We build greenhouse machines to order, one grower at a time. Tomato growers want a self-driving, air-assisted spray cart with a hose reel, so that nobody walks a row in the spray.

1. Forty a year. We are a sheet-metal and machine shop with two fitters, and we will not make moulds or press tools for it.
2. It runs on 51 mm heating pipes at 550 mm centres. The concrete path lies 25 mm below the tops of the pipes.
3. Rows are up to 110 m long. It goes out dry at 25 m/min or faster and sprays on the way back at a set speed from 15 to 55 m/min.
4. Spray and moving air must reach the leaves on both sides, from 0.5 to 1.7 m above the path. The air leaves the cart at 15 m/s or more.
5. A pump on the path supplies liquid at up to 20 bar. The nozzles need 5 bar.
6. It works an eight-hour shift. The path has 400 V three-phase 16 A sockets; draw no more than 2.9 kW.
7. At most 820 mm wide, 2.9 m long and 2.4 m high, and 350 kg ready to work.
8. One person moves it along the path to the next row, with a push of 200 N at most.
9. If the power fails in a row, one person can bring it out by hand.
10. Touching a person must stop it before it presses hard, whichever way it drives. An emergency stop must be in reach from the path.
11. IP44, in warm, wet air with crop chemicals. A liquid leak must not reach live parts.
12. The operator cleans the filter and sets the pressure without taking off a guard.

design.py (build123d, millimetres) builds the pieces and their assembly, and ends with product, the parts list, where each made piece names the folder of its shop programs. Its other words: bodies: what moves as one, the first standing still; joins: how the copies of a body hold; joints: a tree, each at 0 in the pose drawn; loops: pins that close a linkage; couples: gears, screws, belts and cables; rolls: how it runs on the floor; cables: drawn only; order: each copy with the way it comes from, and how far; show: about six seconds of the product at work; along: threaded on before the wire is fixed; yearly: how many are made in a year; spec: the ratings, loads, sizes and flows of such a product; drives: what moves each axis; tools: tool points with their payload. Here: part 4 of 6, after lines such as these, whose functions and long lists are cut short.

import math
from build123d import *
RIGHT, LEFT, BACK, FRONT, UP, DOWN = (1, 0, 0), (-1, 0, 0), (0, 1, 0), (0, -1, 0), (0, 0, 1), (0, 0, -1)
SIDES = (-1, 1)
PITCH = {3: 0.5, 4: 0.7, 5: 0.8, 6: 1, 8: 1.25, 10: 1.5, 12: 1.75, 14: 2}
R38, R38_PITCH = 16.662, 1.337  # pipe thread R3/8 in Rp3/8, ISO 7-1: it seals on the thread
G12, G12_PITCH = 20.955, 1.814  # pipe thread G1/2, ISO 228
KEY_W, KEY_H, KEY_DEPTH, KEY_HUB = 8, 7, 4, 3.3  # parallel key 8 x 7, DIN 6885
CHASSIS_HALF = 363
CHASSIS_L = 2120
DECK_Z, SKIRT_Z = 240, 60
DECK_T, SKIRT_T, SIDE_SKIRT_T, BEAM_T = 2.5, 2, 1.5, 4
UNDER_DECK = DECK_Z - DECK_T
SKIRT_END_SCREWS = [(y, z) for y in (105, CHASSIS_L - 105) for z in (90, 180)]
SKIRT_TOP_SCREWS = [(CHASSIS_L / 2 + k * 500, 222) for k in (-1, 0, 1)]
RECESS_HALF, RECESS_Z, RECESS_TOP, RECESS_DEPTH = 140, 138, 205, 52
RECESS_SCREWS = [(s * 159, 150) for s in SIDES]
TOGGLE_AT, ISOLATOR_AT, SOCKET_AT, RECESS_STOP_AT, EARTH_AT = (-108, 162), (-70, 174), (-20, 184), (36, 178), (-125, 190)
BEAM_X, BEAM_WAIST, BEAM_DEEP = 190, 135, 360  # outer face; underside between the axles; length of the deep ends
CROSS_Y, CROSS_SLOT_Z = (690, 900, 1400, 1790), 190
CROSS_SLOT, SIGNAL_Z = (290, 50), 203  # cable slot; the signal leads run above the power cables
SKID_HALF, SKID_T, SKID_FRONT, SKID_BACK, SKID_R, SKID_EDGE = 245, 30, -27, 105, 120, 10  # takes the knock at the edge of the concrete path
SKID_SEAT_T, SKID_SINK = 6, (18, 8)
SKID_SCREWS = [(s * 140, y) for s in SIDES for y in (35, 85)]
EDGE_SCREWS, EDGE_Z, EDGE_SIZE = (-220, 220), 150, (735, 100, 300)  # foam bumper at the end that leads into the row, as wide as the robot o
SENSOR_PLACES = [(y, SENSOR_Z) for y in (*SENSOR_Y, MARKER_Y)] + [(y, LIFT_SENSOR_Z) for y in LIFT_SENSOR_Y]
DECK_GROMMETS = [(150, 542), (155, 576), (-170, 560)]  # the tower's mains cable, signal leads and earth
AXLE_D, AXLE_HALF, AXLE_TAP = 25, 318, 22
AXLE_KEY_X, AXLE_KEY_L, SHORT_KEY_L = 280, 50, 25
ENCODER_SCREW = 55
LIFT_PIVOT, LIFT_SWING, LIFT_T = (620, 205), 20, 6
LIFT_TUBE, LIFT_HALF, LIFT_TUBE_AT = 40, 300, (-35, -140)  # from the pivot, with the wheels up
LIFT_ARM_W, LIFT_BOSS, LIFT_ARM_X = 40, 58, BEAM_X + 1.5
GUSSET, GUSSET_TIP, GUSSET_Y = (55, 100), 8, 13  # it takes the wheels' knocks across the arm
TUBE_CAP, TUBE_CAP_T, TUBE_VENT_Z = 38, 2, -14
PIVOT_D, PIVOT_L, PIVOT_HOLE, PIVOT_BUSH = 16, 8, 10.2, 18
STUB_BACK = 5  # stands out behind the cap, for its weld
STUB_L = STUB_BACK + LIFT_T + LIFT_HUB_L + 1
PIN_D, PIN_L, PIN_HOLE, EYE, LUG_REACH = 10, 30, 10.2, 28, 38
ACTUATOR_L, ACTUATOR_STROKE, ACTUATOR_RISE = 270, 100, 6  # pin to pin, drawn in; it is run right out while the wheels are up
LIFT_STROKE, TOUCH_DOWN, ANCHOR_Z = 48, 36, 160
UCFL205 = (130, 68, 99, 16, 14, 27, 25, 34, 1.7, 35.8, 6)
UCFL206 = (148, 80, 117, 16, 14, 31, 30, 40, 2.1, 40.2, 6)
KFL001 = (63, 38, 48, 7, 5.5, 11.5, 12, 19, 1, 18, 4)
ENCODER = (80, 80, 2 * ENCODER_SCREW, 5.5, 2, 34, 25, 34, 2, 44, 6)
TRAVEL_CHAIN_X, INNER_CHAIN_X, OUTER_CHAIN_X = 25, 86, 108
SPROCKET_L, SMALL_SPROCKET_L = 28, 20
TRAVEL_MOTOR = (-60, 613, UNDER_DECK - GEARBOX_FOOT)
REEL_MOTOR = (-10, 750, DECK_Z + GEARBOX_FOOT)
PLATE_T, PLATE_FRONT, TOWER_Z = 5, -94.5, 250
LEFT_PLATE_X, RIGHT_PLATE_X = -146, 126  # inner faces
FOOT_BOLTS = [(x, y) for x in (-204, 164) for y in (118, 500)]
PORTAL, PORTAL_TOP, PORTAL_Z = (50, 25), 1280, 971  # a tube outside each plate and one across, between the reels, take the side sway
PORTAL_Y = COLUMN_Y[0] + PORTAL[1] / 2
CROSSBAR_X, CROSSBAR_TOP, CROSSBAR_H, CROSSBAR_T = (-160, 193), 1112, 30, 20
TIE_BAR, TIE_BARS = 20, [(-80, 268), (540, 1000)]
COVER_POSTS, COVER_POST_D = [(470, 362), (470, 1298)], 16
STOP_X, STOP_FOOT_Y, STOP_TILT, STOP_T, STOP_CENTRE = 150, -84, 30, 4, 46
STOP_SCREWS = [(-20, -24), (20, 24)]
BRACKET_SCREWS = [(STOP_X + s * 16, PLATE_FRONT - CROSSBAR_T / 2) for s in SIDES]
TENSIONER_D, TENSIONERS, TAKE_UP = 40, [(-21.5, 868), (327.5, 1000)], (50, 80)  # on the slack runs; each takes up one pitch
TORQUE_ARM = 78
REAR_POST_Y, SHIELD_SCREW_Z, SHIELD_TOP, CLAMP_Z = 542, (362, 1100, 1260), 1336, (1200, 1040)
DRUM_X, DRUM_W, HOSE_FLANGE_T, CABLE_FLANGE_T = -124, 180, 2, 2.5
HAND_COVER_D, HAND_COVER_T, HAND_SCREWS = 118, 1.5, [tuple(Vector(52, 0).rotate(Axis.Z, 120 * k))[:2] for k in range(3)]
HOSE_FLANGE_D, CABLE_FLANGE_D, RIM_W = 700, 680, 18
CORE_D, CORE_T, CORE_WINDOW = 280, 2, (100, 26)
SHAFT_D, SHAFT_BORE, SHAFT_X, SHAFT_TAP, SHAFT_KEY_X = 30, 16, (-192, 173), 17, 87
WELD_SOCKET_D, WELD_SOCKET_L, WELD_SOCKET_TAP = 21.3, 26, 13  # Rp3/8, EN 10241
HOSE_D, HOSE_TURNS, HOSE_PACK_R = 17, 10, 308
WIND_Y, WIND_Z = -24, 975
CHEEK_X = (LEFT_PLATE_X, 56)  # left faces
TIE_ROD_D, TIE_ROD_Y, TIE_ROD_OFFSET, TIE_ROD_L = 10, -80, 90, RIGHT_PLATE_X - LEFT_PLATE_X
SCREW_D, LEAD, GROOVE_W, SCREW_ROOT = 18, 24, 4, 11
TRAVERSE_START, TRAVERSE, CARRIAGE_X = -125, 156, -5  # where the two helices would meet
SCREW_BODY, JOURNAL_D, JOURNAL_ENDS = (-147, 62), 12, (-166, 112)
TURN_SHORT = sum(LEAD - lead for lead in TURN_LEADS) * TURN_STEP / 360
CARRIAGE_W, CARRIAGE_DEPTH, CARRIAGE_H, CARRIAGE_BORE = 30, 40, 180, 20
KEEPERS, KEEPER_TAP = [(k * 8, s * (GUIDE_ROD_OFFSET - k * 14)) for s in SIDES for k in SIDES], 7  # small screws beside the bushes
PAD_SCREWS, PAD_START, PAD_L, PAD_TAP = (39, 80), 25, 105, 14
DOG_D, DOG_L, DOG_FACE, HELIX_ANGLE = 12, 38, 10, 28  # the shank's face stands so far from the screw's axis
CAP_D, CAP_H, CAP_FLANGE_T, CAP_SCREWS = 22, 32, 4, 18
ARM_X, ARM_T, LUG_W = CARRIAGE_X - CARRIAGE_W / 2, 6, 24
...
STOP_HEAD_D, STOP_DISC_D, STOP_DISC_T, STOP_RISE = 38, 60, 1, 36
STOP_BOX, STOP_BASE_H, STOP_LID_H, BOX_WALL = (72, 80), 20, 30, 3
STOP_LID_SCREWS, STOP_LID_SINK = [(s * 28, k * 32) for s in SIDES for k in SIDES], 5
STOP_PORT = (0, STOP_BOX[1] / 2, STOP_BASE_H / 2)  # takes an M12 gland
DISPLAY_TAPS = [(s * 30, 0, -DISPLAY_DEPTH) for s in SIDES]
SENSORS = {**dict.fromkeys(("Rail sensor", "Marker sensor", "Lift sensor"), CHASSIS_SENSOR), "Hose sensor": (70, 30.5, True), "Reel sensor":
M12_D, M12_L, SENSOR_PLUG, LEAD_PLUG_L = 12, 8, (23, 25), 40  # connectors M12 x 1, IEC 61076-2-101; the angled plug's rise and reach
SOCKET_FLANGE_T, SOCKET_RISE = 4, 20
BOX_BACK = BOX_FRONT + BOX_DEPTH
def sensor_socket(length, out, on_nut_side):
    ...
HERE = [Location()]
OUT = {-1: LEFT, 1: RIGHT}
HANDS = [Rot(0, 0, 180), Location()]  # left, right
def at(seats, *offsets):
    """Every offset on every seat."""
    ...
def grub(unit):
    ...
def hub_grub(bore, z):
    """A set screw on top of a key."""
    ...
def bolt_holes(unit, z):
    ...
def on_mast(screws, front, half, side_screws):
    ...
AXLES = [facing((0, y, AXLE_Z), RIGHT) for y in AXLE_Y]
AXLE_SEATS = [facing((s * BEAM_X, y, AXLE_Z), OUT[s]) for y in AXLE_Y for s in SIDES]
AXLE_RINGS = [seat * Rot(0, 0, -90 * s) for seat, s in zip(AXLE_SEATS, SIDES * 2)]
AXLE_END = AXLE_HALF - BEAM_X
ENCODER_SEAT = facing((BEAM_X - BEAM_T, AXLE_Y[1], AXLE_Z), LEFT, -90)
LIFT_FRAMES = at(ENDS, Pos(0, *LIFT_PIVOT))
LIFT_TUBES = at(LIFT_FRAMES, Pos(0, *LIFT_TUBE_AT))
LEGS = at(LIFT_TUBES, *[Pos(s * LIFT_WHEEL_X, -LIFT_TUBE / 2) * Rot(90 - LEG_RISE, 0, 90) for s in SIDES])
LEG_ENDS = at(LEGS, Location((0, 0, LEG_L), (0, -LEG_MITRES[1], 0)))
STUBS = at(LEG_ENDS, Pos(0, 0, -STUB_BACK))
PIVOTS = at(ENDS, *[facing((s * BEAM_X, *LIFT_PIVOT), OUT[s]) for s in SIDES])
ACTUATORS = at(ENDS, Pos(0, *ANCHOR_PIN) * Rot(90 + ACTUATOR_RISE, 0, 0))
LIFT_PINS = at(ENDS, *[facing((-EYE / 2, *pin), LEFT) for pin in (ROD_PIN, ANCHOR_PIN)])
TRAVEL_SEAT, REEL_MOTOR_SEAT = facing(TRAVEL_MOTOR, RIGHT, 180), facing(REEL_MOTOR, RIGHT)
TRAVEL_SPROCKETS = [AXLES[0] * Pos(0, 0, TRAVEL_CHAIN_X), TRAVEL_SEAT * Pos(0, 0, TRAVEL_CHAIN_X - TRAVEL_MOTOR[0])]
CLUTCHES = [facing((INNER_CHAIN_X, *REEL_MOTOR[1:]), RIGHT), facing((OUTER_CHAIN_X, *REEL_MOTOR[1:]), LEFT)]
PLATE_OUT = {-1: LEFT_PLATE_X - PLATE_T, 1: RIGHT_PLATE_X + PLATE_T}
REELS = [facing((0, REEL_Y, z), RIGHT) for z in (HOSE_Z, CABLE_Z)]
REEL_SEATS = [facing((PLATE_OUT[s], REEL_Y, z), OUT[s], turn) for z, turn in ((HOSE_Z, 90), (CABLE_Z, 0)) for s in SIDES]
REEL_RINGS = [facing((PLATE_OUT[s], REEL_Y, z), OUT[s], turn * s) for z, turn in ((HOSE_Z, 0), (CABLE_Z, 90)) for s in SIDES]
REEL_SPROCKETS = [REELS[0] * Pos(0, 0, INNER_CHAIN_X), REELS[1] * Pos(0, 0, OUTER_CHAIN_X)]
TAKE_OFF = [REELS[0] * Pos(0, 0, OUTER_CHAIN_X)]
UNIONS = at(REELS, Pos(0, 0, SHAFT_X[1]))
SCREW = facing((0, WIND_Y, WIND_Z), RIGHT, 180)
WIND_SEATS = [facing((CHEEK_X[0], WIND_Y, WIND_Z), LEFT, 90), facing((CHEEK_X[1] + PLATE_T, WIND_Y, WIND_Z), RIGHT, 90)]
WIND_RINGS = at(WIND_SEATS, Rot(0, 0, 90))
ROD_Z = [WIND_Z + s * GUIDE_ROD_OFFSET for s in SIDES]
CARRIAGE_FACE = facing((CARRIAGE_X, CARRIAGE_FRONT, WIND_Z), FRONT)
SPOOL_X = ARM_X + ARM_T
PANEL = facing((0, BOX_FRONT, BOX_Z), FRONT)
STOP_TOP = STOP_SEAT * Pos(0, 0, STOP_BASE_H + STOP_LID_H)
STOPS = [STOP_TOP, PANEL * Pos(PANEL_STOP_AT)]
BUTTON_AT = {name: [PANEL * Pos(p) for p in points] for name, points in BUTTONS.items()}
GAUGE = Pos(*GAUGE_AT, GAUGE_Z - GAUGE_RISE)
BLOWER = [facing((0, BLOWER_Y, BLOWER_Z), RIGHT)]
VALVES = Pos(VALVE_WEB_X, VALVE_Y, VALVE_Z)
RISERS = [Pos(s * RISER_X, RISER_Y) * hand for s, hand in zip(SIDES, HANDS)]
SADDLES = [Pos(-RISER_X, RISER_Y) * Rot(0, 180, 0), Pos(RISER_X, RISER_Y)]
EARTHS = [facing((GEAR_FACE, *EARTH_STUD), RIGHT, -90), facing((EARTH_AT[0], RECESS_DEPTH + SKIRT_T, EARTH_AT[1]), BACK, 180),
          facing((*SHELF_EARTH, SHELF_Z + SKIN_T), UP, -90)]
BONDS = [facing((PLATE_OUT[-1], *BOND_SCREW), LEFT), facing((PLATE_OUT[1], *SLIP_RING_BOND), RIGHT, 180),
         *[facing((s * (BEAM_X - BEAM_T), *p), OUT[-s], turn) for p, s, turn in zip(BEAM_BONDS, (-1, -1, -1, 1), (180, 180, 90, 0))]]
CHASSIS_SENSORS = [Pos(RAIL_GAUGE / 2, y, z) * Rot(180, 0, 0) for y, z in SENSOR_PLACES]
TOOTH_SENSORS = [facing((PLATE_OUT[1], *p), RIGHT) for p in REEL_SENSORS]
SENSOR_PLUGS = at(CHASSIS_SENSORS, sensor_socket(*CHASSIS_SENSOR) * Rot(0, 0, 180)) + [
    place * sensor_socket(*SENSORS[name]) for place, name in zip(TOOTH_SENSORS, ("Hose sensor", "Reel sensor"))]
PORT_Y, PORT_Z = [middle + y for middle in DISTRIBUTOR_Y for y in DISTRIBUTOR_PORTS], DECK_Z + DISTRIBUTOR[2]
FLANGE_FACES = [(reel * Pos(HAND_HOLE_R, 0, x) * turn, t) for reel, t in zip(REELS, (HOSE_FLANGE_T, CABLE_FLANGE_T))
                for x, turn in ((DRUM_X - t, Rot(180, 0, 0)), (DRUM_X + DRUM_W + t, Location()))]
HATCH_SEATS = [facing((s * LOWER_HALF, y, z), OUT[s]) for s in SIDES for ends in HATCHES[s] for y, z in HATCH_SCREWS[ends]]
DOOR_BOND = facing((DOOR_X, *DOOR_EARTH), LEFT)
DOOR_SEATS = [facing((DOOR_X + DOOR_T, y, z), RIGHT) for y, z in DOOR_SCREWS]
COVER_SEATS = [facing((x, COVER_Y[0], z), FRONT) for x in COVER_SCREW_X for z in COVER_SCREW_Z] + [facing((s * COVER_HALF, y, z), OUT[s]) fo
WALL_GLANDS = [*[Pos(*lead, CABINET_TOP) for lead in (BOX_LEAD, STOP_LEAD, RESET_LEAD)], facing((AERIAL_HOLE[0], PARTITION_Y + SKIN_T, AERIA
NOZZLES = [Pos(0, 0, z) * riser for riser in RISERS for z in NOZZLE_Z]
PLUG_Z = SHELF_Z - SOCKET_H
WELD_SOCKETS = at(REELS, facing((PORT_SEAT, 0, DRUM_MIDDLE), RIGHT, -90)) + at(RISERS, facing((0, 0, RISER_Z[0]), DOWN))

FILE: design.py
DRUM_PORTS = at(WELD_SOCKETS[:2], Pos(0, 0, WELD_SOCKET_L))
VALVE_TOP, BULKHEAD_FOOT = VALVE_Z + VALVE_HALF + VALVE_BARB, CABINET_TOP - 14 - BARB_L
VALVE_IN, VALVE_TAIL = (VALVE_X, VALVE_Y - VALVE_PITCH / 2 - VALVE_BARB, VALVE_Z), (VALVE_X, VALVE_Y + 3.5 * VALVE_PITCH + VALVE_BARB, VALVE_Z)
TAILS = [DRUM_PORTS[0] * facing((0, BARB_L, ELBOW_H), FRONT), facing(VALVE_IN, BACK), *[facing((VALVE_X, VALVE_Y + k * VALVE_PITCH, VALVE_TOP), DOWN) for k in (2, 3)],
         *[Pos(s * BULKHEAD_X, BRIDGE_Y, BULKHEAD_FOOT) for s in SIDES], *[facing((s * FEED_X, RISER_Y - FEED_BARB, FEED_Z), BACK) for s in SIDES],
         UNIONS[0] * facing((PORT_R, 0, UNION_PORT), LEFT)]
SKIRT_SEATS = [facing((s * CHASSIS_HALF, y, z), OUT[s]) for s in SIDES for y, z in SKIRT_END_SCREWS + SKIRT_TOP_SCREWS]
BOX_SEATS = [facing((s * POST_X, BOX_BACK - BOX_WALL, z), FRONT) for s in SIDES for z in POST_SCREW_Z]
STOP_SEATS = at([STOP_SEAT], *[Pos(x, y, BOX_WALL) for x, y in STOP_SCREWS])
SLEEVE_FACE = (MAST_Y[0] + SKIN_T + SLEEVE_T, MAST_HALF - SKIN_T - 0.1 - SLEEVE_T)
FLIP = Rot(180, 0, 0)


def in_recess(point, behind=0):
    return facing((point[0], RECESS_DEPTH + behind, point[1]), FRONT)


def on_drum(reels, t):
    return at(reels, Pos(0, 0, DRUM_X - t), Pos(0, 0, DRUM_X + DRUM_W))


def on_risers(heights):
    return [Pos(0, 0, z) * saddle for saddle in SADDLES for z in heights]


AT = {
    # chassis
    "Deck": HERE, "Front skirt": HERE, "Rear skirt": [Pos(0, CHASSIS_L) * Rot(0, 0, 180)], "Recess tray": HERE,
    "Side skirt": [Pos(CHASSIS_HALF, 0)], "Left skirt": [Pos(-CHASSIS_HALF - SIDE_SKIRT_T, 0)],
    "Beam": [Pos(-BEAM_X, 0), Pos(BEAM_X - BEAM_T, 0)],
    "Cross plate": [Pos(0, y) for y in CROSS_Y],
    "Skid seat": [Pos(0, 0, SKIRT_Z)], "Skid": [Pos(0, 0, SKIRT_Z - SKID_T)],
    "Skid bolt": [facing((x, y, SKIRT_Z - SKID_T + SKID_SINK[1]), DOWN) for x, y in SKID_SCREWS],
    "Sensor bracket": [Pos(BEAM_X, y, z) for y, z in SENSOR_PLACES],
    "Rail sensor": CHASSIS_SENSORS[:2], "Marker sensor": CHASSIS_SENSORS[2:3], "Lift sensor": CHASSIS_SENSORS[3:], "Sensor plug": SENSOR_PLUGS,
    "Distributor": [Pos(DISTRIBUTOR_X, y, DECK_Z) for y in DISTRIBUTOR_Y], "Lead plug": [Pos(DISTRIBUTOR_X, y, PORT_Z) for y in PORT_Y],
    "Distributor screw": [Pos(x, y, DECK_Z + DISTRIBUTOR_EAR) for x, y in DISTRIBUTOR_SCREWS], "Distributor nut": [facing((x, y, UNDER_DECK), DOWN) for x, y in DISTRIBUTOR_SCREWS],
    "Skirt screw": at(SKIRT_SEATS, Pos(0, 0, SIDE_SKIRT_T)), "Skirt nut": at(SKIRT_SEATS, Pos(0, 0, -DECK_T) * FLIP),
    "Cross plate strip": [facing((0, y, CROSS_SLOT_Z), BACK) for y in CROSS_Y], "Deck strip": [facing((ENTRY_X, sum(DECK_ENTRY) / 2, DECK_Z), UP, 90)],
    "Tray screw": [facing((x, 0, z), FRONT) for x, z in RECESS_SCREWS],
    "Tray nut": [facing((x, DECK_T + SKIRT_T, z), BACK) for x, z in RECESS_SCREWS] + [in_recess(EARTH_AT)],
    "Beam grommet": [facing((BEAM_X, y, SIGNAL_Z), RIGHT) for y, _ in SENSOR_PLACES], "Deck grommet": [Pos(x, y, DECK_Z) for x, y in DECK_GROMMETS],
    "Safety edge": [facing((0, CHASSIS_L, EDGE_Z), BACK)],
    "Edge screw": [facing((x, CHASSIS_L - DECK_T, EDGE_Z), FRONT) for x in EDGE_SCREWS],
    "Toggle switch": [in_recess(TOGGLE_AT, SKIRT_T)], "Toggle nut": [in_recess(TOGGLE_AT)],
    "Main switch handle": [in_recess(ISOLATOR_AT)], "Main switch": [in_recess(ISOLATOR_AT, SKIRT_T)],
    "Pendant socket": [in_recess(SOCKET_AT)], "Socket insert": [in_recess(SOCKET_AT, SKIRT_T)],
    # travel
    "Axle": AXLES, "Axle bearing": AXLE_SEATS, "Axle bearing ring": AXLE_RINGS, "Axle grub screw": at(AXLE_RINGS, grub(UCFL205)),
    "Axle stud": at(AXLE_SEATS, *bolt_holes(UCFL205, STUD_L - BEAM_T)), "Axle bearing nut": at(AXLE_SEATS, *bolt_holes(UCFL205, UCFL205[4])),
    "Rail roller": at(AXLE_SEATS, Pos(0, 0, UCFL205[9])),
    "Roller key": at(AXLES, *[Pos(AXLE_D / 2 - KEY_DEPTH, 0, s * AXLE_KEY_X) for s in SIDES]),
    "Roller washer": at(AXLE_SEATS, Pos(0, 0, AXLE_END)), "Roller bolt": at(AXLE_SEATS, Pos(0, 0, AXLE_END + PENNY_T)),
    "Sprocket key": at(AXLES[:1], Pos(AXLE_D / 2 - KEY_DEPTH, 0, AXLE_KEYWAYS[1][0])),
    "Travel sprocket": TRAVEL_SPROCKETS, "Travel sprocket screw": at(TRAVEL_SPROCKETS, hub_grub(AXLE_D, -SPROCKET_L / 2)),
    "Travel gearmotor": [TRAVEL_SEAT], "Travel motor shaft": [TRAVEL_SEAT], "Release switch": [TRAVEL_SEAT], "Brake lever": [TRAVEL_SEAT * facing(LEVER_BOSS, DOWN)],
    "Travel motor bolt": [Pos(x, y, DECK_Z) for x, y in feet(TRAVEL_MOTOR)],
    "Travel chain": [facing((TRAVEL_CHAIN_X, 0, 0), RIGHT)],
    "Encoder": [ENCODER_SEAT], "Encoder hub": [ENCODER_SEAT * Rot(0, 0, 180)], "Encoder grub screw": [ENCODER_SEAT * Rot(0, 0, 180) * grub(ENCODER)],
    "Encoder screw": [ENCODER_SEAT * Pos(ENCODER_SCREW, 0, ENCODER[4])],
    # lift wheels
    "Lift tube": at(LIFT_TUBES, facing((-LIFT_HALF, 0, 0), RIGHT)), "Lift lug": LIFT_TUBES, "Lift arm": at(LIFT_FRAMES, Pos(-LIFT_ARM_X - LIFT_T, 0), Pos(LIFT_ARM_X, 0)),
    "Lift gusset": at(LIFT_TUBES, *[Pos(s * (LIFT_ARM_X + LIFT_T), GUSSET_Y, LIFT_TUBE / 2) * hand for s, hand in zip(SIDES, HANDS)]), "Lift leg": LEGS, "Leg cap": LEG_ENDS,
    "Tube cap": at(LIFT_TUBES, Pos(-LIFT_HALF - TUBE_CAP_T, 0), Pos(LIFT_HALF, 0)),
    "Stub axle": STUBS, "Lift wheel": at(STUBS, Pos(0, 0, (STUB_BACK + LIFT_T + STUB_L) / 2)), "Wheel washer": at(STUBS, Pos(0, 0, STUB_L)), "Wheel bolt": at(STUBS, Pos(0, 0, STUB_L + PENNY_T)),
    "Pivot bush": at(PIVOTS, Pos(0, 0, LIFT_ARM_X - BEAM_X) * FLIP), "Pivot sleeve": PIVOTS, "Pivot bolt": at(PIVOTS, Pos(0, 0, PIVOT_L)), "Pivot nut": at(PIVOTS, Pos(0, 0, -BEAM_T) * FLIP),
    "Anchor tube": [facing((-ANCHOR_L / 2, CHASSIS_L / 2, ANCHOR_Z), RIGHT)], "Anchor plate": [Pos(0, CHASSIS_L / 2, ANCHOR_Z)],
    "Actuator": ACTUATORS, "Actuator rod": at(ACTUATORS, Pos(0, 0, ACTUATOR_STROKE)), "Actuator pin": LIFT_PINS, "Actuator nut": at(LIFT_PINS, Pos(0, 0, -PIN_L) * FLIP),
    # tower
    "Left plate": [Pos(LEFT_PLATE_X, 0)], "Right plate": [Pos(RIGHT_PLATE_X, 0)],
    "Left post": [Pos(0, PLATE_FRONT + PLATE_T)], "Right post": [Pos(0, PLATE_FRONT + PLATE_T)],
    "Crossbar": [facing((CROSSBAR_X[0], PLATE_FRONT - CROSSBAR_T / 2, CROSSBAR_TOP - CROSSBAR_H / 2), RIGHT)],
    "Tie bar": [facing((LEFT_PLATE_X, y, z), RIGHT) for y, z in TIE_BARS],
    "Portal column": [Pos(PLATE_OUT[s] + s * PORTAL[0] / 2, PORTAL_Y, TOWER_Z) for s in SIDES], "Portal beam": [facing((LEFT_PLATE_X, PORTAL_Y, PORTAL_Z), RIGHT, 90)],
    "Left stand": [facing((PLATE_OUT[-1], y, z), LEFT) for y, z in COVER_POSTS], "Right stand": [facing((PLATE_OUT[1], y, z), RIGHT) for y, z in COVER_POSTS],
    "Stop bracket": [Pos(STOP_X, STOP_FOOT_Y, CROSSBAR_TOP)], "Bracket screw": [Pos(x, y, CROSSBAR_TOP + STOP_T) for x, y in BRACKET_SCREWS],
    "Foot bolt": [Pos(x, y, DECK_Z + PLATE_T) for x, y in FOOT_BOLTS], "Foot nut": [facing((x, y, UNDER_DECK), DOWN) for x, y in FOOT_BOLTS],
    "Bond screw": [bond * Pos(0, 0, -t) * FLIP for bond, t in zip(BONDS, [PLATE_T] * 2 + [BEAM_T] * 4)], "Bond terminal": BONDS, "Bond nut": at(BONDS, Pos(0, 0, TERMINAL_T)),
    "Ring terminal": [*EARTHS, DOOR_BOND], "Earth screw": at(EARTHS, Pos(0, 0, TERMINAL_T)),
    "Cable clamp": [facing((PLATE_OUT[1], REAR_POST_Y, z), RIGHT, 90) for z in CLAMP_Z],
    "Chain shield": HERE, "Shield nut": [facing((RIGHT_PLATE_X - SKIN_T, REAR_POST_Y, z), LEFT) for z in SHIELD_SCREW_Z],
    "Shield screw": [facing((PLATE_OUT[1], REAR_POST_Y, z), RIGHT) for z in SHIELD_SCREW_Z],
    "Stop box": [STOP_SEAT], "Stop box washer": STOP_SEATS, "Stop box screw": at(STOP_SEATS, Pos(0, 0, SEAL_WASHER_T)),
    "Stop lid": [STOP_TOP * Rot(180, 0, 0)], "Stop lid screw": at([STOP_TOP], *[Pos(x, y, -STOP_LID_SINK) for x, y in STOP_LID_SCREWS]),
    "Stop disc": STOPS, **dict.fromkeys(("Stop collar", "Stop head"), [*at(STOPS, Pos(0, 0, STOP_DISC_T)), in_recess(RECESS_STOP_AT)]),
    "Stop contacts": [*at(STOPS, Pos(0, 0, -PANEL_T)), in_recess(RECESS_STOP_AT, SKIRT_T)],
    # reels
    "Reel shaft": REELS, "Reel core": at(REELS, Pos(0, 0, DRUM_X)), "Hose flange": on_drum(REELS[:1], HOSE_FLANGE_T), "Cable flange": on_drum(REELS[1:], CABLE_FLANGE_T),
    "Reel rim": on_drum(REELS[:1], RIM_W), "Core strip": at(REELS, Pos(0, 0, DRUM_X)), "Weld socket": WELD_SOCKETS,
    "Hand cover": [face for face, _ in FLANGE_FACES], "Hand cover screw": [face * Pos(u, v, HAND_COVER_T) for face, _ in FLANGE_FACES for u, v in HAND_SCREWS],
    "Hand cover nut": [face * Pos(u, v, -t) * FLIP for face, t in FLANGE_FACES for u, v in HAND_SCREWS],
    "Wound hose": at(REELS[:1], Pos(0, 0, DRUM_X)), "Wound cable": at(REELS[1:], Pos(0, 0, DRUM_X)),
    "Hose elbow": DRUM_PORTS[:1], "Cable joint": DRUM_PORTS[1:], "Shaft plug": at(REELS, facing((0, 0, SHAFT_X[0]), DOWN)),
    "Hose clamp": at(TAILS, Pos(0, 0, 2)), "Gauge hose clamp": at([facing(VALVE_TAIL, FRONT), Pos(*GAUGE_AT, BULKHEAD_FOOT)], Pos(0, 0, 2)),
    "Reel key": at(REELS, Pos(SHAFT_D / 2 - KEY_DEPTH, 0, SHAFT_KEY_X)),
    "Reel sprocket": REEL_SPROCKETS, "Reel sprocket screw": at(REEL_SPROCKETS, hub_grub(SHAFT_D, -SPROCKET_L / 2)),
    "Take-off sprocket": TAKE_OFF, "Take-off screw": at(TAKE_OFF, hub_grub(SHAFT_D, -SMALL_SPROCKET_L / 2)),
    "Reel bearing": REEL_SEATS, "Reel bearing ring": REEL_RINGS, "Reel grub screw": at(REEL_RINGS, grub(UCFL206)),
    "Reel stud": at(REEL_SEATS, *bolt_holes(UCFL206, STUD_L - PLATE_T)), "Reel bearing nut": at(REEL_SEATS, *bolt_holes(UCFL206, UCFL206[4])),
    "Swivel": UNIONS[:1], "Swivel stem": UNIONS[:1], "Slip ring": UNIONS[1:], "Slip ring rotor": UNIONS[1:],
    "Torque arm screw": [UNIONS[0] * Pos(-TORQUE_ARM, 0, UNION_ARM), UNIONS[1] * Pos(0, -TORQUE_ARM, UNION_ARM)],
    "Hose sensor": TOOTH_SENSORS[:1], "Reel sensor": TOOTH_SENSORS[1:],
    "Reel gearmotor": [REEL_MOTOR_SEAT], "Reel motor shaft": [REEL_MOTOR_SEAT],
    "Reel motor bolt": [facing((x, y, UNDER_DECK), DOWN) for x, y in feet(REEL_MOTOR)],
    "Slip clutch": CLUTCHES, "Clutch screw": at(CLUTCHES, hub_grub(AXLE_D, CLUTCH_GRUB)),
    "Hose reel chain": [facing((INNER_CHAIN_X, 0, 0), RIGHT)], "Cable reel chain": [facing((OUTER_CHAIN_X, 0, 0), RIGHT)], "Level wind chain": [facing((OUTER_CHAIN_X, 0, 0), RIGHT)],
    "Chain tensioner": [facing((RIGHT_PLATE_X, y, z), LEFT) for y, z in TENSIONERS], "Tensioner bolt": [facing((PLATE_OUT[1], y, z), RIGHT) for y, z in TENSIONERS],
    # level wind
    "Cheek": [facing((x, WIND_Y, WIND_Z), RIGHT) for x in CHEEK_X],
    "Guide rod": [facing((CHEEK_X[0] + PLATE_T, WIND_Y, z), RIGHT) for z in ROD_Z],
    "Guide rod screw": [facing((x, WIND_Y, z), way) for x, way in ((CHEEK_X[0], LEFT), (CHEEK_X[1] + PLATE_T, RIGHT)) for z in ROD_Z],
    "Tie rod": [facing((LEFT_PLATE_X, y, z), RIGHT) for y, z in TIE_RODS],
    "Tie rod screw": [facing((PLATE_OUT[s], y, z), OUT[s]) for s in SIDES for y, z in TIE_RODS],
    "Cheek screw": [facing((PLATE_OUT[-1], TIE_ROD_Y, WIND_Z), LEFT)],
    "Diamond screw": [SCREW], "Screw bearing": WIND_SEATS, "Screw bearing ring": WIND_RINGS, "Screw grub screw": at(WIND_RINGS, grub(KFL001)),
    "Screw bearing screw": at(WIND_SEATS, *bolt_holes(KFL001, KFL001[4])),
    "Screw sprocket": [SCREW * Pos(0, 0, OUTER_CHAIN_X)],
    "Screw sprocket screw": [SCREW * facing((JOURNAL_D / 2 + GRUB_L[6], 0, OUTER_CHAIN_X - SMALL_SPROCKET_L / 2), RIGHT)],
    "Carriage": [Pos(CARRIAGE_X, WIND_Y, WIND_Z)],
    "Carriage bush": [facing((CARRIAGE_X + s * CARRIAGE_W / 2, WIND_Y, z), OUT[s]) for s in SIDES for z in ROD_Z],
    "Keeper screw": [facing((CARRIAGE_X + CARRIAGE_W / 2, WIND_Y + y, WIND_Z + z), RIGHT) for y, z in KEEPERS],
    "Dog": [facing((CARRIAGE_X, WIND_Y - DOG_FACE - DOG_L, WIND_Z), BACK, 90 - HELIX_ANGLE)],
    "Dog cap": [CARRIAGE_FACE * Rot(0, 0, 90)], "Dog cap screw": [CARRIAGE_FACE * Pos(0, s * CAP_SCREWS, CAP_FLANGE_T) for s in SIDES],
    "Arm pad": at([CARRIAGE_FACE], *HANDS), "Pad screw": [CARRIAGE_FACE * Pos(0, s * z, PLATE_T) for s in SIDES for z in PAD_SCREWS],
    "Upper arm": [Pos(ARM_X, 0)], "Lower arm": [Pos(ARM_X, 0)], "Loop lug": [Pos(SPOOL_X, 0)],
    "Loop bar": [facing((LOOP_BAR_X, *LOOP_FOOT), RIGHT, LOOP_LEAN)], "Cable loop": [Pos(LOOP_X, *LOOP_FOOT) * Rot(LOOP_LEAN, 0, 0) * Pos(0, 0, LOOP_SEAT)],
    "Loop bolt": [facing((SPOOL_X + ARM_T, *LOOP_BOLT), RIGHT)], "Loop nut": [facing((ARM_X, *LOOP_BOLT), LEFT)],
    "Roller sleeve": [facing((SPOOL_X, SPOOL_Y, z), RIGHT) for z in SPOOL_Z],
    "Hose roller": [facing((SPOOL_X + (SLEEVE_L - SPOOL_L) / 2, SPOOL_Y, z), RIGHT) for z in SPOOL_Z],
    "Roller link": [Pos(SPOOL_X + SLEEVE_L, 0)],
    "Hose roller screw": [facing((SPOOL_X + SLEEVE_L + LINK_T, SPOOL_Y, z), RIGHT) for z in SPOOL_Z], "Hose roller nut": [facing((ARM_X, SPOOL_Y, z), LEFT) for z in SPOOL_Z],
    "Chain guard": HERE, "Guard nut": [facing((RIGHT_PLATE_X - COVER_T, y, z), LEFT) for y, z in GUARD_SCREWS],
    "Guard screw": [facing((PLATE_OUT[1], y, z), RIGHT) for y, z in GUARD_SCREWS],
    # covers
    "Left cover": HERE, "Right cover": HERE, "Hood": HERE,
    "Cover washer": COVER_SEATS, "Cover screw": at(COVER_SEATS, Pos(0, 0, WASHER_T)),
    # cabinet
    "Left wall": HERE, "Right wall": HERE, "Front wall": [Pos(0, CABINET_Y[0] + SKIN_T)], "Rear wall": [Pos(0, CABINET_Y[1])],
    "Shelf": [Pos(0, 0, SHELF_Z)], "Partition": [Pos(0, PARTITION_Y)], "Cabinet top": [Pos(0, 0, CABINET_TOP)], "Door": HERE, "Rear door": HERE,
    "Door hook": [Pos(0, DOORWAY_Y[1], SIDE_HOOK_Z) * Rot(90, 0, 0), *[Pos(0, y, DOORWAY_Z[0]) for y in HOOKS_Y]],
    "Cabinet screw": [Pos(x, y, DECK_Z + SKIN_T) for x, y in CABINET_SCREWS], "Cabinet nut": [facing((x, y, UNDER_DECK), DOWN) for x, y in CABINET_SCREWS],
    "Shelf nut": [facing((*SHELF_EARTH, SHELF_Z), DOWN)],
    "Cabinet socket": [Pos(ENTRY_X, y, SHELF_Z) for y in PLUG_Y], "Cabinet plug": [Pos(ENTRY_X, y, PLUG_Z) for y in PLUG_Y],
    "Socket screw": [facing((x, y, SHELF_Z - SOCKET_FLANGE_T), DOWN) for x, y in SOCKET_SCREWS], "Socket nut": [Pos(x, y, SHELF_Z + SKIN_T) for x, y in SOCKET_SCREWS],
    "Post plate": [Pos(0, BOX_BACK + POST / 2, CABINET_TOP - SKIN_T - PLATE_T)], **dict.fromkeys(("Door seal", "Rear door seal"), [Pos(DOOR_X - SEAL_T, 0)]),
    "Screen": [Pos(-LOWER_HALF - SKIN_T, 0)], **dict.fromkeys(("Clutch cover", "Motor screen"), [Pos(LOWER_HALF, 0)]),
    "Screen nut": at(HATCH_SEATS, Pos(0, 0, -SKIN_T) * FLIP), "Screen screw": at(HATCH_SEATS, Pos(0, 0, SKIN_T)),
    "Door nut": [facing((INNER_HALF, y, z), LEFT) for y, z in DOOR_SCREWS], "Door cup": DOOR_SEATS, "Door screw": at(DOOR_SEATS, Pos(0, 0, CUP_FLOOR)),
    "Door earth screw": [DOOR_BOND * Pos(0, 0, -DOOR_T) * FLIP], "Door earth nut": [DOOR_BOND * Pos(0, 0, TERMINAL_T)],
    "Grommet": [facing((HOSE_GROMMET[0], CABINET_Y[0], HOSE_GROMMET[1]), FRONT)],
    "Hose bridge": [facing((-BRIDGE_HALF, BRIDGE_Y, CABINET_TOP + BRIDGE / 2), RIGHT)],
    "Bridge bolt": [Pos(x, y, CABINET_TOP + BRIDGE) for x, y in BRIDGE_BOLTS], "Bridge nut": [facing((x, y, CABINET_TOP - SKIN_T), DOWN) for x, y in BRIDGE_BOLTS],
    "Bulkhead fitting": [Pos(s * BULKHEAD_X, BRIDGE_Y, CABINET_TOP + BRIDGE) for s in SIDES],
    "Bulkhead nut": [facing((x, y, CABINET_TOP - SKIN_T), DOWN) for x, y in ((-BULKHEAD_X, BRIDGE_Y), (BULKHEAD_X, BRIDGE_Y), GAUGE_AT)],
    "Gauge cock": [Pos(*GAUGE_AT, CABINET_TOP)], "Gauge": [GAUGE], "Gauge dial": [GAUGE * facing((0, GAUGE_BACK - GAUGE_DEPTH + 3, GAUGE_RISE), FRONT)],
    # controls
    "Box post": [Pos(s * POST_X, BOX_BACK + POST / 2, CABINET_TOP) for s in SIDES],
    "Control box": [facing((0, BOX_BACK, BOX_Z), FRONT)], "Box washer": BOX_SEATS, "Box screw": at(BOX_SEATS, Pos(0, 0, SEAL_WASHER_T)),
    "Post cap": [Pos(s * POST_X, BOX_BACK + POST / 2, POST_TOP) for s in SIDES],
    "Box nut": [facing((s * POST_X, BOX_BACK + POST, z), BACK) for s in SIDES for z in POST_SCREW_Z],
    "Box gland": [facing((*BOX_LEAD, BOX_Z - BOX_H / 2), DOWN), WALL_GLANDS[0]], "Box gland nut": at(WALL_GLANDS[:1], Pos(0, 0, -SKIN_T) * FLIP),
    "Stop gland": [STOP_SEAT * facing(STOP_PORT, BACK), *[facing((*lead, BOX_Z - BOX_H / 2), DOWN) for lead in (STOP_LEAD, RESET_LEAD)], *WALL_GLANDS[1:]],
    "Stop gland nut": at(WALL_GLANDS[1:], Pos(0, 0, -SKIN_T) * FLIP),

    "Control panel": [PANEL * Pos(0, 0, -PANEL_T)], "Panel screw": [PANEL * Pos(p) for p in PANEL_SCREWS],
    "Display": [PANEL * Pos(DISPLAY_AT)], "Display screen": [PANEL * Pos(DISPLAY_AT)], "Display clamp": [PANEL * Pos(DISPLAY_AT)],
    "Display screw": [PANEL * Pos(DISPLAY_AT) * facing((x, y, z - SKIRT_T), DOWN) for x, y, z in DISPLAY_TAPS],
    "Black selector": at(BUTTON_AT["Black selector"], Rot(0, 0, 45)), "Green button": BUTTON_AT["Green button"], "Green button bezel": BUTTON_AT["Green button"],
    "White button": BUTTON_AT["White button"], "Black button": BUTTON_AT["Black button"],
    "White selector": [place * Rot(0, 0, turn) for place, turn in zip(BUTTON_AT["White selector"], (0, 45))],
    "Contact block": at(sum(BUTTON_AT.values(), []), Pos(0, 0, -PANEL_T)),
    "Gear plate": [Pos(GEAR_PLATE_X, 0)], "Plate standoff": [facing((-UPPER_HALF, y, z), RIGHT) for y, z in GEAR_PLATE_SCREWS],
    "Gear plate screw": [facing((GEAR_FACE, y, z), RIGHT) for y, z in GEAR_PLATE_SCREWS],
    "DIN rail": [facing((GEAR_FACE, DIN_Y[0], z), RIGHT) for z in DIN_Z], "Rail screw": [facing((GEAR_FACE + 1, y, z), RIGHT) for y, z in DIN_SCREWS],
    **{name: [facing((GEAR_FACE, y, DIN_Z[unit[0]]), RIGHT) for y in unit[1]] for name, unit in SWITCHGEAR.items()},
    "Braking resistor": [facing((GEAR_FACE, *RESISTOR_AT), RIGHT)], "Resistor screw": [facing((GEAR_FACE + RESISTOR_TAB_T, y, z), RIGHT) for y, z in RESISTOR_SCREWS],
    "Driver board": [facing((GEAR_FACE + BOARD_LIFT, *BOARD_AT), RIGHT)], "Board standoff": [facing((GEAR_FACE, y, z), RIGHT) for y, z in BOARD_SCREWS],
    "Board screw": [facing((GEAR_FACE + BOARD_LIFT + BOARD_T, y, z), RIGHT) for y, z in BOARD_SCREWS],
    # blower and valves
    "Blower": BLOWER, "Impeller": BLOWER, "Blower gasket": [Pos(0, MAST_Y[0])],
    "Buffer": [Pos(x, y, DECK_Z) for x, y in BUFFERS], "Blower bolt": [Pos(x, y, DECK_Z + BUFFER_H + PEDESTAL_T) for x, y in BUFFERS],
    "Buffer nut": [facing((x, y, UNDER_DECK), DOWN) for x, y in BUFFERS],
    "Valve bracket": HERE, "Niche end": [Pos(0, NICHE_Y[0]), Pos(0, NICHE_Y[1] + NICHE_T)], "Drip tray": [Pos((VALVE_WEB_X + NICHE_MOUTH) / 2 - 1, sum(NICHE_Y) / 2, NICHE_Z[0])],
    "Niche grommet": [*[facing((VALVE_X, y + s * NICHE_T, VALVE_Z), (0, s, 0)) for s, y in zip(SIDES, NICHE_Y)], *[Pos(*p, NICHE_Z[1] + NICHE_T) for p in NICHE_HOSES],
                      *[facing((VALVE_WEB_X - NICHE_T, *p), LEFT) for p in NICHE_LEADS]],
    "Valve block": [VALVES], "Valve coil": [VALVES * Pos(VALVE_W, k * VALVE_PITCH) for k in (2, 3)],
    "Valve screw": [facing((VALVE_WEB_X - NICHE_T, y, z), LEFT) for y, z in VALVE_SCREWS],
    # mast
    "Mast foot": [Pos(0, 0, DECK_Z)], "Lower mast": HERE, "Upper mast": HERE, "Lower back": [Pos(0, MAST_Y[1])], "Upper back": [Pos(0, UPPER_MAST_BACK)],
    "Mast band": HERE, "Sleeve half": [Location(), Pos(0, sum(MAST_Y)) * Rot(0, 0, 180)],
    "Mast lid": [Pos(0, 0, MAST_TOP - SKIN_T)], "Mast fin": [Pos(0, FIN_Y, MAST_TOP)],
    "Air outlet": [Pos(s * (wall - SKIN_T), OUTLET_Y, z) * Rot(-OUTLET_TURN, 0, 0) * hand * Rot(0, 90 - OUTLET_MITRE, 0) * Pos(0, 0, -OUTLET_L)
                   for s, hand in zip(SIDES, HANDS) for z, wall in zip(AIR_Z, [MAST_HALF] * 5 + [UPPER_MAST_HALF])],
    "Wire bracket": [Pos(s * UPPER_MAST_HALF, WIRE_Y) * hand for s, hand in zip(SIDES, HANDS)], "Guard wire": HERE,
    "Band screw": on_mast(BAND_SCREWS, MAST_Y[0] - SKIN_T, MAST_HALF + SKIN_T, BAND_SIDE), "Upper mast screw": on_mast(UPPER_SCREWS, MAST_Y[0], UPPER_MAST_HALF, UPPER_SIDE),
    "Sleeve nut": at(on_mast(BAND_SCREWS, *SLEEVE_FACE, BAND_SIDE) + on_mast(UPPER_SCREWS, *SLEEVE_FACE, UPPER_SIDE), FLIP),
    "Mast ear": [Pos(s * MAST_HALF, MAST_Y[0], sum(STAY_Z) / 2) * Rot(0, 90 - 90 * s, 0) for s in SIDES],
    "Stay nut": [facing((x, MAST_Y[0] - SKIN_T, z), FRONT) for x, z in MAST_STAYS], "Stay screw": [facing((x, MAST_Y[0] + SLEEVE_T, z), BACK) for x, z in MAST_STAYS],
    "Mast bolt": [Pos(x, y, MAST_Z) for x, y in MAST_BOLTS], "Mast nut": [facing((x, y, UNDER_DECK), DOWN) for x, y in MAST_BOLTS],
    "Aerial": [Pos(*AERIAL_AT, MAST_TOP)], "Aerial nut": [facing((*AERIAL_AT, MAST_TOP - SKIN_T), DOWN)], "Aerial grommet": [facing((AERIAL_HOLE[0], MAST_Y[0], AERIAL_HOLE[1]), FRONT)],
    "Riser": at(RISERS, Pos(0, 0, RISER_Z[0])), "Riser cap": at(RISERS, Pos(0, 0, RISER_Z[1])), "Flush plug": at(WELD_SOCKETS[2:], Pos(0, 0, WELD_SOCKET_L)),
    "Nozzle body": NOZZLES, "Nozzle cap": at(NOZZLES, NOZZLE_SEAT * Pos(0, 0, NOZZLE_CAP_X)), "Riser feed": on_risers([FEED_Z]), "Pipe clip": on_risers(CLIP_Z),
    "Clip screw": [facing((s * (RISER_X - CLIP_SCREW), MAST_Y[1] + CLIP_T, z), BACK) for s in SIDES for z in CLIP_Z],
    "Clip nut": [facing((s * (RISER_X - CLIP_SCREW), MAST_Y[1] - SKIN_T, z), FRONT) for s in SIDES for z in CLIP_Z],
}


def each(*names):
    """The copies of these pieces; a name may be followed by the numbers of the copies that are meant."""
    copies = []
    for name in names:
        name, *numbers = (name,) if isinstance(name, str) else name
        copies += [f"{name}-{n}" for n in numbers or range(1, len(AT[name]) + 1)]
    return copies


def half(k, *names):
    """The first or second half of the copies of these pieces, for each()."""
    return [(name, *range(1 + k * len(AT[name]) // 2, 1 + (k + 1) * len(AT[name]) // 2)) for name in names]


# ---------------------------------------------------------------- the pieces

GREEN, BLUE, INOX, ZINC, BLACK, PALE, RED = "#3aa52f paint", "#6f8fa3 paint", "stainless steel", "zinc steel", "black plastic", "#dfe3dc plastic", "#d8281e plastic"
S235, S304 = "mild steel S235", "stainless steel 304"
MADE = [
    (S235, GREEN, "Deck", "Front skirt", "Rear skirt", "Side skirt", "Left skirt", "Recess tray", "Beam", "Cross plate", "Skid seat", "Sensor bracket",
     "Lift tube", "Lift arm", "Lift lug", "Anchor tube", "Anchor plate", "Lift gusset", "Lift leg", "Leg cap"),
    (S235, BLUE, "Left plate", "Right plate", "Left post", "Right post", "Crossbar", "Tie bar", "Left stand", "Right stand", "Stop bracket", "Hose flange", "Cable flange",
     "Reel rim", "Reel core", "Cheek", "Arm pad", "Portal column", "Portal beam", "Hand cover"),
    ("structural steel S355", BLUE, "Upper arm", "Lower arm"), ("structural steel S355", GREEN, "Stub axle"),
    (S304, INOX, "Axle", "Reel shaft", "Guide rod", "Tie rod", "Dog cap", "Loop lug", "Loop bar", "Cable loop", "Roller sleeve", "Roller link", "Chain guard",
     "Left cover", "Right cover", "Hood", "Left wall", "Right wall", "Front wall", "Rear wall", "Shelf", "Cabinet top", "Door", "Door hook", "Screen", "Hose bridge", "Box post",
     "Valve bracket", "Mast foot", "Lower mast", "Upper mast", "Lower back", "Upper back", "Mast band", "Sleeve half", "Mast lid", "Mast fin", "Air outlet", "Wire bracket",
     "Guard wire", "Riser", "Riser cap", "Chain shield", "Post plate", "Partition", "Rear door", "Mast ear", "Pivot sleeve", "Niche end", "Clutch cover", "Motor screen"),
    ("HDPE", "white plastic", "Skid"), ("PA6", "#e8e4d4 plastic", "Rail roller", "Chain tensioner"), ("acetal (POM)", BLACK, "Hose roller"),
    ("aluminium 6061-T6", "aluminium", "Carriage"), ("phosphor bronze", "bronze", "Dog"), ("aluminium 5052-H32", "#dfe3dc paint", "Control panel"),
    ("aluminium 5052-H32", "aluminium", "Gear plate"), ("foam", "black rubber", "Blower gasket"), ("FR4", "green plastic", "Driver board"), (S235, GREEN, "Tube cap"),
]
STANDARD = {  # stainless; screws without a lock nut are set with thread locker, but for those of covers, screens and doors
    "ISO7380 M5x8": ("Skirt screw", "Tray screw", "Cabinet screw", "Screen screw", "Encoder screw", "Earth screw", "Stay screw"),
    "ISO7380 M5x10": ("Gear plate screw", "Guard screw", "Shield screw"), "ISO7380 M5x12": ("Clip screw", "Bracket screw", "Door earth screw"),
    "ISO7380 M5x35": ("Box screw",), "ISO4762 M5x12": ("Door screw",), "ISO7040 M5": ("Box nut", "Door earth nut"), "ISO7089 M6": ("Cover washer",),
    "ISO7380 M4x8": ("Band screw", "Upper mast screw", "Stop box screw", "Rail screw", "Resistor screw", "Display screw", "Socket screw", "Hand cover screw"),
    "ISO7380 M4x12": ("Panel screw", "Distributor screw"),
    "ISO7380 M3x6": ("Board screw", "Keeper screw"), "ISO4762 M4x12": ("Dog cap screw",), "ISO4762 M4x35": ("Stop lid screw",),
    "ISO4762 M6x10": ("Cheek screw", "Screw bearing screw"), "ISO4762 M6x12": ("Edge screw", "Cover screw", "Valve screw"),
    "ISO4762 M6x16": ("Pad screw", "Guide rod screw", "Tie rod screw", "Bond screw"), "ISO4762 M6x65": ("Hose roller screw", "Torque arm screw"), "ISO4762 M8x25": ("Loop bolt",),
    "ISO7040 M6": ("Hose roller nut", "Bond nut"), "ISO7040 M8": ("Loop nut", "Actuator nut"), "ISO4035 M12x1": ("Toggle nut", "Aerial nut"), "ROD M14x35": ("Axle stud", "Reel stud"),
    "ISO4026 M6x6": ("Axle grub screw", "Reel grub screw", "Encoder grub screw", "Travel sprocket screw", "Reel sprocket screw", "Take-off screw", "Clutch screw", "Screw sprocket screw"),
    "ISO4026 M4x4": ("Screw grub screw",), "CLINCH M5": ("Tray nut", "Guard nut", "Screen nut", "Door nut", "Clip nut", "Skirt nut", "Cabinet nut", "Shield nut", "Shelf nut", "Stay nut"),
    "CLINCH M4": ("Sleeve nut", "Socket nut", "Hand cover nut", "Distributor nut"), "STANDOFF M5x12": ("Plate standoff",),
}
# Clinch fasteners that are pressed into stainless sheet are of the hardened kind that is made for it
HARDENED = ("Guard nut", "Screen nut", "Door nut", "Clip nut", "Shield nut", "Shelf nut", "Stay nut", "Sleeve nut", "Socket nut", "Plate standoff")


def thread(male, d, start, end, pitch=None):
    start, end = [list(p) if isinstance(p, tuple) else [0, 0, p] for p in (start, end)]
    return {"male": male, "d": d, "pitch": pitch or PITCH[d], "from": start, "to": end}


def bought(name, material, finish, grams, *threads):
    return {"bought": name, "material": material, "finish": finish, "grams": grams, **({"threads": list(threads)} if threads else {})}


def side_thread(d, z, outside, inside):
    return thread(False, d, (outside / 2, 0, z), (inside / 2, 0, z))


def bolt_entry(d, length, grams):
    return bought(f"hex flange bolt M{d} x {length}, stainless A2-70, DIN 6921", S304, INOX, grams, thread(True, d, -2 * PITCH[d], -length))


def nut_entry(d, grams):
    return bought(f"serrated flange nut M{d}, stainless A2, DIN 6923", S304, INOX, grams, thread(False, d, 0, d))


def key_entry(length, grams):
    return bought(f"key 8 x 7 x {length}, DIN 6885 form A", "steel C45", "steel", grams)


def bearing_entries(name, ring_name, text, unit, grams, ring_grams, finish="dark grey paint", material="cast iron"):
    return {name: bought(text, material, finish, grams), ring_name: bought(text, "bearing steel 100Cr6", "bright steel", ring_grams, side_thread(unit[10], grub_z(unit), unit[7], unit[6]))}


def sprocket_entry(size, wheel, grams):
    _, teeth, bore, hub, length = wheel
    keyed = bore > JOURNAL_D
    return bought(f"hubbed sprocket {size}, {teeth} teeth, finished bore {bore}, " + ("keyway 8" if keyed else "set screw"), "steel C45", "steel", grams, side_thread(6, -length / 2, hub, bore + keyed * 2 * KEY_HUB))


def chain_entry(name, size, grams_a_link):
    links = len(chain_pins(*CHAINS[name]))
    return bought(f"roller chain {size}, simplex, {links} pitches", "steel", "grey steel", round(links * grams_a_link))


def operator_entry(text, finish, grams):
    return bought(text, "PA6", finish, grams, thread(True, BARREL_D, -1, -BARREL_L, 1.5))


def contacts_entry(text, grams):
    return bought(text, "PA6", "grey plastic", grams, thread(False, BARREL_D, 0, -13, 1.5))


TRAVEL_UNIT = "worm gear motor size 50, 7.5 to 1, 0.37 kW 400 V four-pole, with 24 V spring brake, lockable hand release and release switch"
REEL_UNIT = "worm gear motor size 50, 10 to 1, 0.37 kW 400 V four-pole, long output shaft"
BLOWER_UNIT = "centrifugal blower with inlet guard, 1.5 kW 400 V two-pole motor, 2000 m3/h"
SWIVEL_UNIT = "right-angle swivel G1/2 with captive FKM face seal, 20 bar, tail for 10 mm hose, torque arm on a rubber bush"
SLIP_RING_UNIT = "enclosed pancake slip ring, 5 ways, 400 V 16 A, IP65, gland for 12 mm, torque arm on a rubber bush"
ACTUATOR_UNIT = f"linear actuator 24 V 4 A, 6000 N push and pull, 5 mm/s, IP66, self-locking, stroke {ACTUATOR_STROKE}, end switches set {LIFT_STROKE} apart"
PLUG_UNIT = "rectangular connector set 24B, 500 V 16 A, IP65: bulkhead socket with gasket and locking lever, keyed plug with five M16 glands for 5 to 10 mm"
VALVE_UNIT = "sprayer control unit, 20 bar: filter, regulator, pressure switch, two solenoid valves 24 V 12 W"
STOP_UNIT, STOP_BOX_UNIT = "emergency stop head 22 mm, 38 mm mushroom, pull release", "push-button enclosure 72 x 80 x 50, one hole, IP66"
GREEN_UNIT, DISPLAY_UNIT = "push button head 22 mm, green, start", "operator display 3 inch, 24 V 3 W"
GAUGE_UNIT = "stainless sprayer gauge 63 mm, 25 bar, G1/4"
FOOT_THREADS = [thread(False, 8, p, (p[0], p[1] + GEARBOX_TAP, p[2])) for p in GEARBOX_FEET]
STEM_THREAD, NIPPLE_THREAD = thread(True, G12, 0, -STEM_L, G12_PITCH), thread(True, R38, 0, -NIPPLE_L, R38_PITCH)
SENSOR_THREADS = {name: [thread(True, 18, 0, size[1] - size[0], 1), thread(True, M12_D, *[(sensor_socket(*size) * Pos(0, 0, z)).position.Z for z in (0, M12_L)], 1)]
                  for name, size in SENSORS.items()}
LEVER_THREAD = thread(False, 8, LEVER_BOSS, (*LEVER_BOSS[:2], LEVER_BOSS[2] + LEVER_TAP + 2))
BOUGHT = {
    "Skid bolt": bolt_entry(6, 30, 10), "Foot bolt": bolt_entry(10, 20, 27), "Tensioner bolt": bolt_entry(8, 30, 20),
    "Pivot bolt": bolt_entry(10, 25, 30), "Bridge bolt": bolt_entry(8, 55, 29), **dict.fromkeys(("Roller bolt", "Wheel bolt"), bolt_entry(8, 20, 17)),
    **dict.fromkeys(("Travel motor bolt", "Reel motor bolt", "Blower bolt", "Mast bolt"), bolt_entry(8, 16, 15)),
    **dict.fromkeys(("Mast nut", "Buffer nut", "Bridge nut"), nut_entry(8, 8)), **dict.fromkeys(("Foot nut", "Pivot nut"), nut_entry(10, 13)),
    **dict.fromkeys(("Axle bearing nut", "Reel bearing nut"), nut_entry(14, 36)),
    "Roller key": key_entry(AXLE_KEY_L, 21), "Reel key": key_entry(AXLE_KEY_L, 21), "Sprocket key": key_entry(SHORT_KEY_L, 10),
    **dict.fromkeys(("Roller washer", "Wheel washer"), bought("penny washer M8, 40 x 1.5, stainless", S304, INOX, 14)),
    "Door cup": bought("cup washer for an M5 socket screw, 22 x 11.5, stainless", S304, INOX, 25),
    "Actuator": bought(ACTUATOR_UNIT, "aluminium", "grey paint", 1344), "Actuator rod": bought(ACTUATOR_UNIT, S304, INOX, 476),
    "Actuator pin": bought("shoulder screw 10 x 30, M8, stainless, ISO 7379", S304, INOX, 33, thread(True, 8, -PIN_L, -PIN_L - 13)),
    "Lift wheel": bought("polyamide wheel 100 x 37, plain bore 15, hub 45, for 300 kg", "PA6", "#e8e4d4 plastic", 220),
    "Pivot bush": bought("flanged plain bush 16 x 18 x 7, flange 24, plastic", "acetal (POM)", "dark grey plastic", 1),
    "Brake lever": bought("hand release lever M8 for a spring brake, 215 long, with grip", "steel", ZINC, 140, thread(True, 8, 0, -LEVER_TAP)),
    "Board standoff": bought("brass board spacer M3, 10 high, with stud", "brass", "brass", 2, thread(True, 3, 0, -6), thread(False, 3, BOARD_LIFT, BOARD_LIFT - 7)),
    **{name: bought(f"serrated earth ring terminal M{d}, for 4 to 6 mm2", "copper", "tinned", 2) for name, d in (("Ring terminal", 5), ("Bond terminal", 6))},
    **{name: bought(f"bonded sealing washer M{d}, stainless with EPDM", S304, INOX, 0.4) for name, d in (("Box washer", 5), ("Stop box washer", 4))},
    **{name: bought(f"rubber edge strip for {t} mm sheet, cut to length", "rubber", "black rubber", grams) for name, t, grams in (("Cross plate strip", BEAM_T, 21), ("Deck strip", DECK_T, 23), ("Core strip", CORE_T, 7))},
    **{name: bought("self-adhesive EPDM foam tape 10 x 3, cut to length", "foam", "black rubber", grams) for name, grams in (("Door seal", 10), ("Rear door seal", 7))},
    "Post cap": bought("ribbed insert for 25 x 25 x 2 tube", "HDPE", BLACK, 5),
    "Cable clamp": bought("lined stand-off cable clamp for 12 to 13 mm, with M5 stud", "PA6", BLACK, 4, thread(True, 5, 0, -PLATE_T)),
    "Hose clamp": bought("ear clamp 16 to 18.5, stainless", S304, INOX, 4), "Gauge hose clamp": bought("ear clamp 7 to 8.7, stainless", S304, INOX, 1),
    "Cable joint": bought("junction box, 5 ways, 400 V 16 A, IP66, taper nipple R3/8, cord grip for 14 mm, earthed to its nipple", "aluminium", "grey paint", 110, NIPPLE_THREAD),
    "Stop gland": bought("cable gland M12, for 3 to 6.5 mm, IP68, with sealing washer", "PA6", "grey plastic", 3, thread(True, STOP_ENTRY, 0, -8, 1.5)),
    **{name: bought(f"lock nut M{d} x 1.5 for a cable gland", "PA6", "grey plastic", grams, thread(False, d, 0, 5, 1.5))
       for name, d, grams in (("Box gland nut", BOX_ENTRY, 2), ("Stop gland nut", STOP_ENTRY, 1))},
    "Cabinet socket": bought(PLUG_UNIT, "aluminium", "grey paint", 280), "Cabinet plug": bought(PLUG_UNIT, "aluminium", "grey paint", 360),
    "Distributor": bought("passive distribution box, six M12 sockets of 5 poles in a row, 24 V 4 A, IP67, with trunk cable", "PA6", BLACK, 150,
                          *[thread(False, M12_D, (0, y, DISTRIBUTOR[2]), (0, y, DISTRIBUTOR[2] - M12_L - 1), 1) for y in DISTRIBUTOR_PORTS]),
    "Lead plug": bought("straight plug M12, 5 poles, A-coded, 24 V 4 A, IP67, moulded on its lead", "PA6", BLACK, 12, thread(True, M12_D, 0, -M12_L, 1)),
    "Sensor plug": bought("angled coupling M12, A-coded, 24 V 4 A, IP67, moulded on its lead", "PA6", BLACK, 12, thread(False, M12_D, 0, M12_L + 1, 1)),
    **{name: bought(f"rubber grommet for a 25 mm hole, 25 x {bore}, {t} mm panel", "rubber", "black rubber", 4)
       for name, bore, t in (("Grommet", HOSE_D, SKIN_T), ("Deck grommet", 19, DECK_T), ("Beam grommet", 19, BEAM_T), ("Niche grommet", HOSE_D, NICHE_T))},
    "Aerial grommet": bought("rubber grommet for a 10 mm hole, 10 x 5, 1 mm panel", "rubber", "black rubber", 1),
    **bearing_entries("Axle bearing", "Axle bearing ring", "two-bolt flange bearing UCFL205, sealed, for a 25 mm shaft", UCFL205, 535, 86),
    **bearing_entries("Reel bearing", "Reel bearing ring", "two-bolt flange bearing UCFL206, sealed, for a 30 mm shaft", UCFL206, 790, 140),
    **bearing_entries("Screw bearing", "Screw bearing ring", "two-bolt flange bearing KFL001, sealed, for a 12 mm shaft", KFL001, 50, 20, "zinc", "zinc"),
    **bearing_entries("Encoder", "Encoder hub", "hollow-shaft encoder with slotted spring tether, bore 25, 24 V, 500 pulses, IP65", ENCODER, 300, 130, BLACK, "aluminium"),
    "Travel sprocket": sprocket_entry("08B-1", TRAVEL_SPROCKET, 596), "Reel sprocket": sprocket_entry("08B-1", REEL_SPROCKET, 1290),
    "Take-off sprocket": sprocket_entry("06B-1", TAKE_OFF_SPROCKET, 200), "Screw sprocket": sprocket_entry("06B-1", SCREW_SPROCKET, 340),
    "Slip clutch": bought("winding clutch for continuous slip, 2 to 12 N m, 40 W, coil springs, bore 25, with 08B-1 sprocket of 19 teeth", "steel C45", "blackened steel", 780,
                          side_thread(6, CLUTCH_GRUB, 40, AXLE_D + 2 * KEY_HUB)),
    **{name: chain_entry(name, "08B-1", 8.9) for name in list(CHAINS)[:3]}, "Level wind chain": chain_entry("Level wind chain", "06B-1", 3.9),
    "Travel gearmotor": bought(TRAVEL_UNIT, "aluminium", "#2f5d9e paint", 11000, *FOOT_THREADS, LEVER_THREAD), "Travel motor shaft": bought(TRAVEL_UNIT, "steel C45", "bright steel", 540),
    "Release switch": bought(TRAVEL_UNIT, "PA6", BLACK, 30),
    "Diamond screw": bought(f"self-reversing screw {SCREW_D} x {LEAD} lead, stainless, end-milled grooves {GROOVE_W} wide, traverse {TRAVERSE - 2 * TURN_SHORT:.0f}, journals {JOURNAL_D}", S304, INOX, 400),
    "Reel gearmotor": bought(REEL_UNIT, "aluminium", "#2f5d9e paint", 9500, *FOOT_THREADS), "Reel motor shaft": bought(REEL_UNIT, "steel C45", "bright steel", 820),
    "Blower": bought(BLOWER_UNIT, "steel", "grey paint", 21000), "Impeller": bought(BLOWER_UNIT, "aluminium", "aluminium", 1300),
    "Buffer": bought("rubber buffer mount 30 x 20 M8, stud 20 mm and tapped hole", "rubber", "black rubber", 44, thread(True, 8, 0, -20), thread(False, 8, BUFFER_H, BUFFER_H - 8)),
    "Wound hose": bought("spray line, cord-reinforced hose 10 x 17, 40 bar, 130 m, filled", "PVC", "#2c2e30 rubber", 35000),
    "Wound cable": bought("cable 5 x 2.5 with a heavy PVC sheath, 400 V, 135 m, with a 16 A plug and, in an IP65 box at the plug, a 30 mA type B residual current device and a latching emergency stop switch, 4 poles, 16 A", "PVC", "#1c1d1f rubber", 37000),
    "Swivel": bought(SWIVEL_UNIT, S304, INOX, 380), "Swivel stem": bought(SWIVEL_UNIT, S304, INOX, 70, STEM_THREAD),
    "Slip ring": bought(SLIP_RING_UNIT, "aluminium", BLACK, 950), "Slip ring rotor": bought(SLIP_RING_UNIT, S304, INOX, 70, STEM_THREAD),
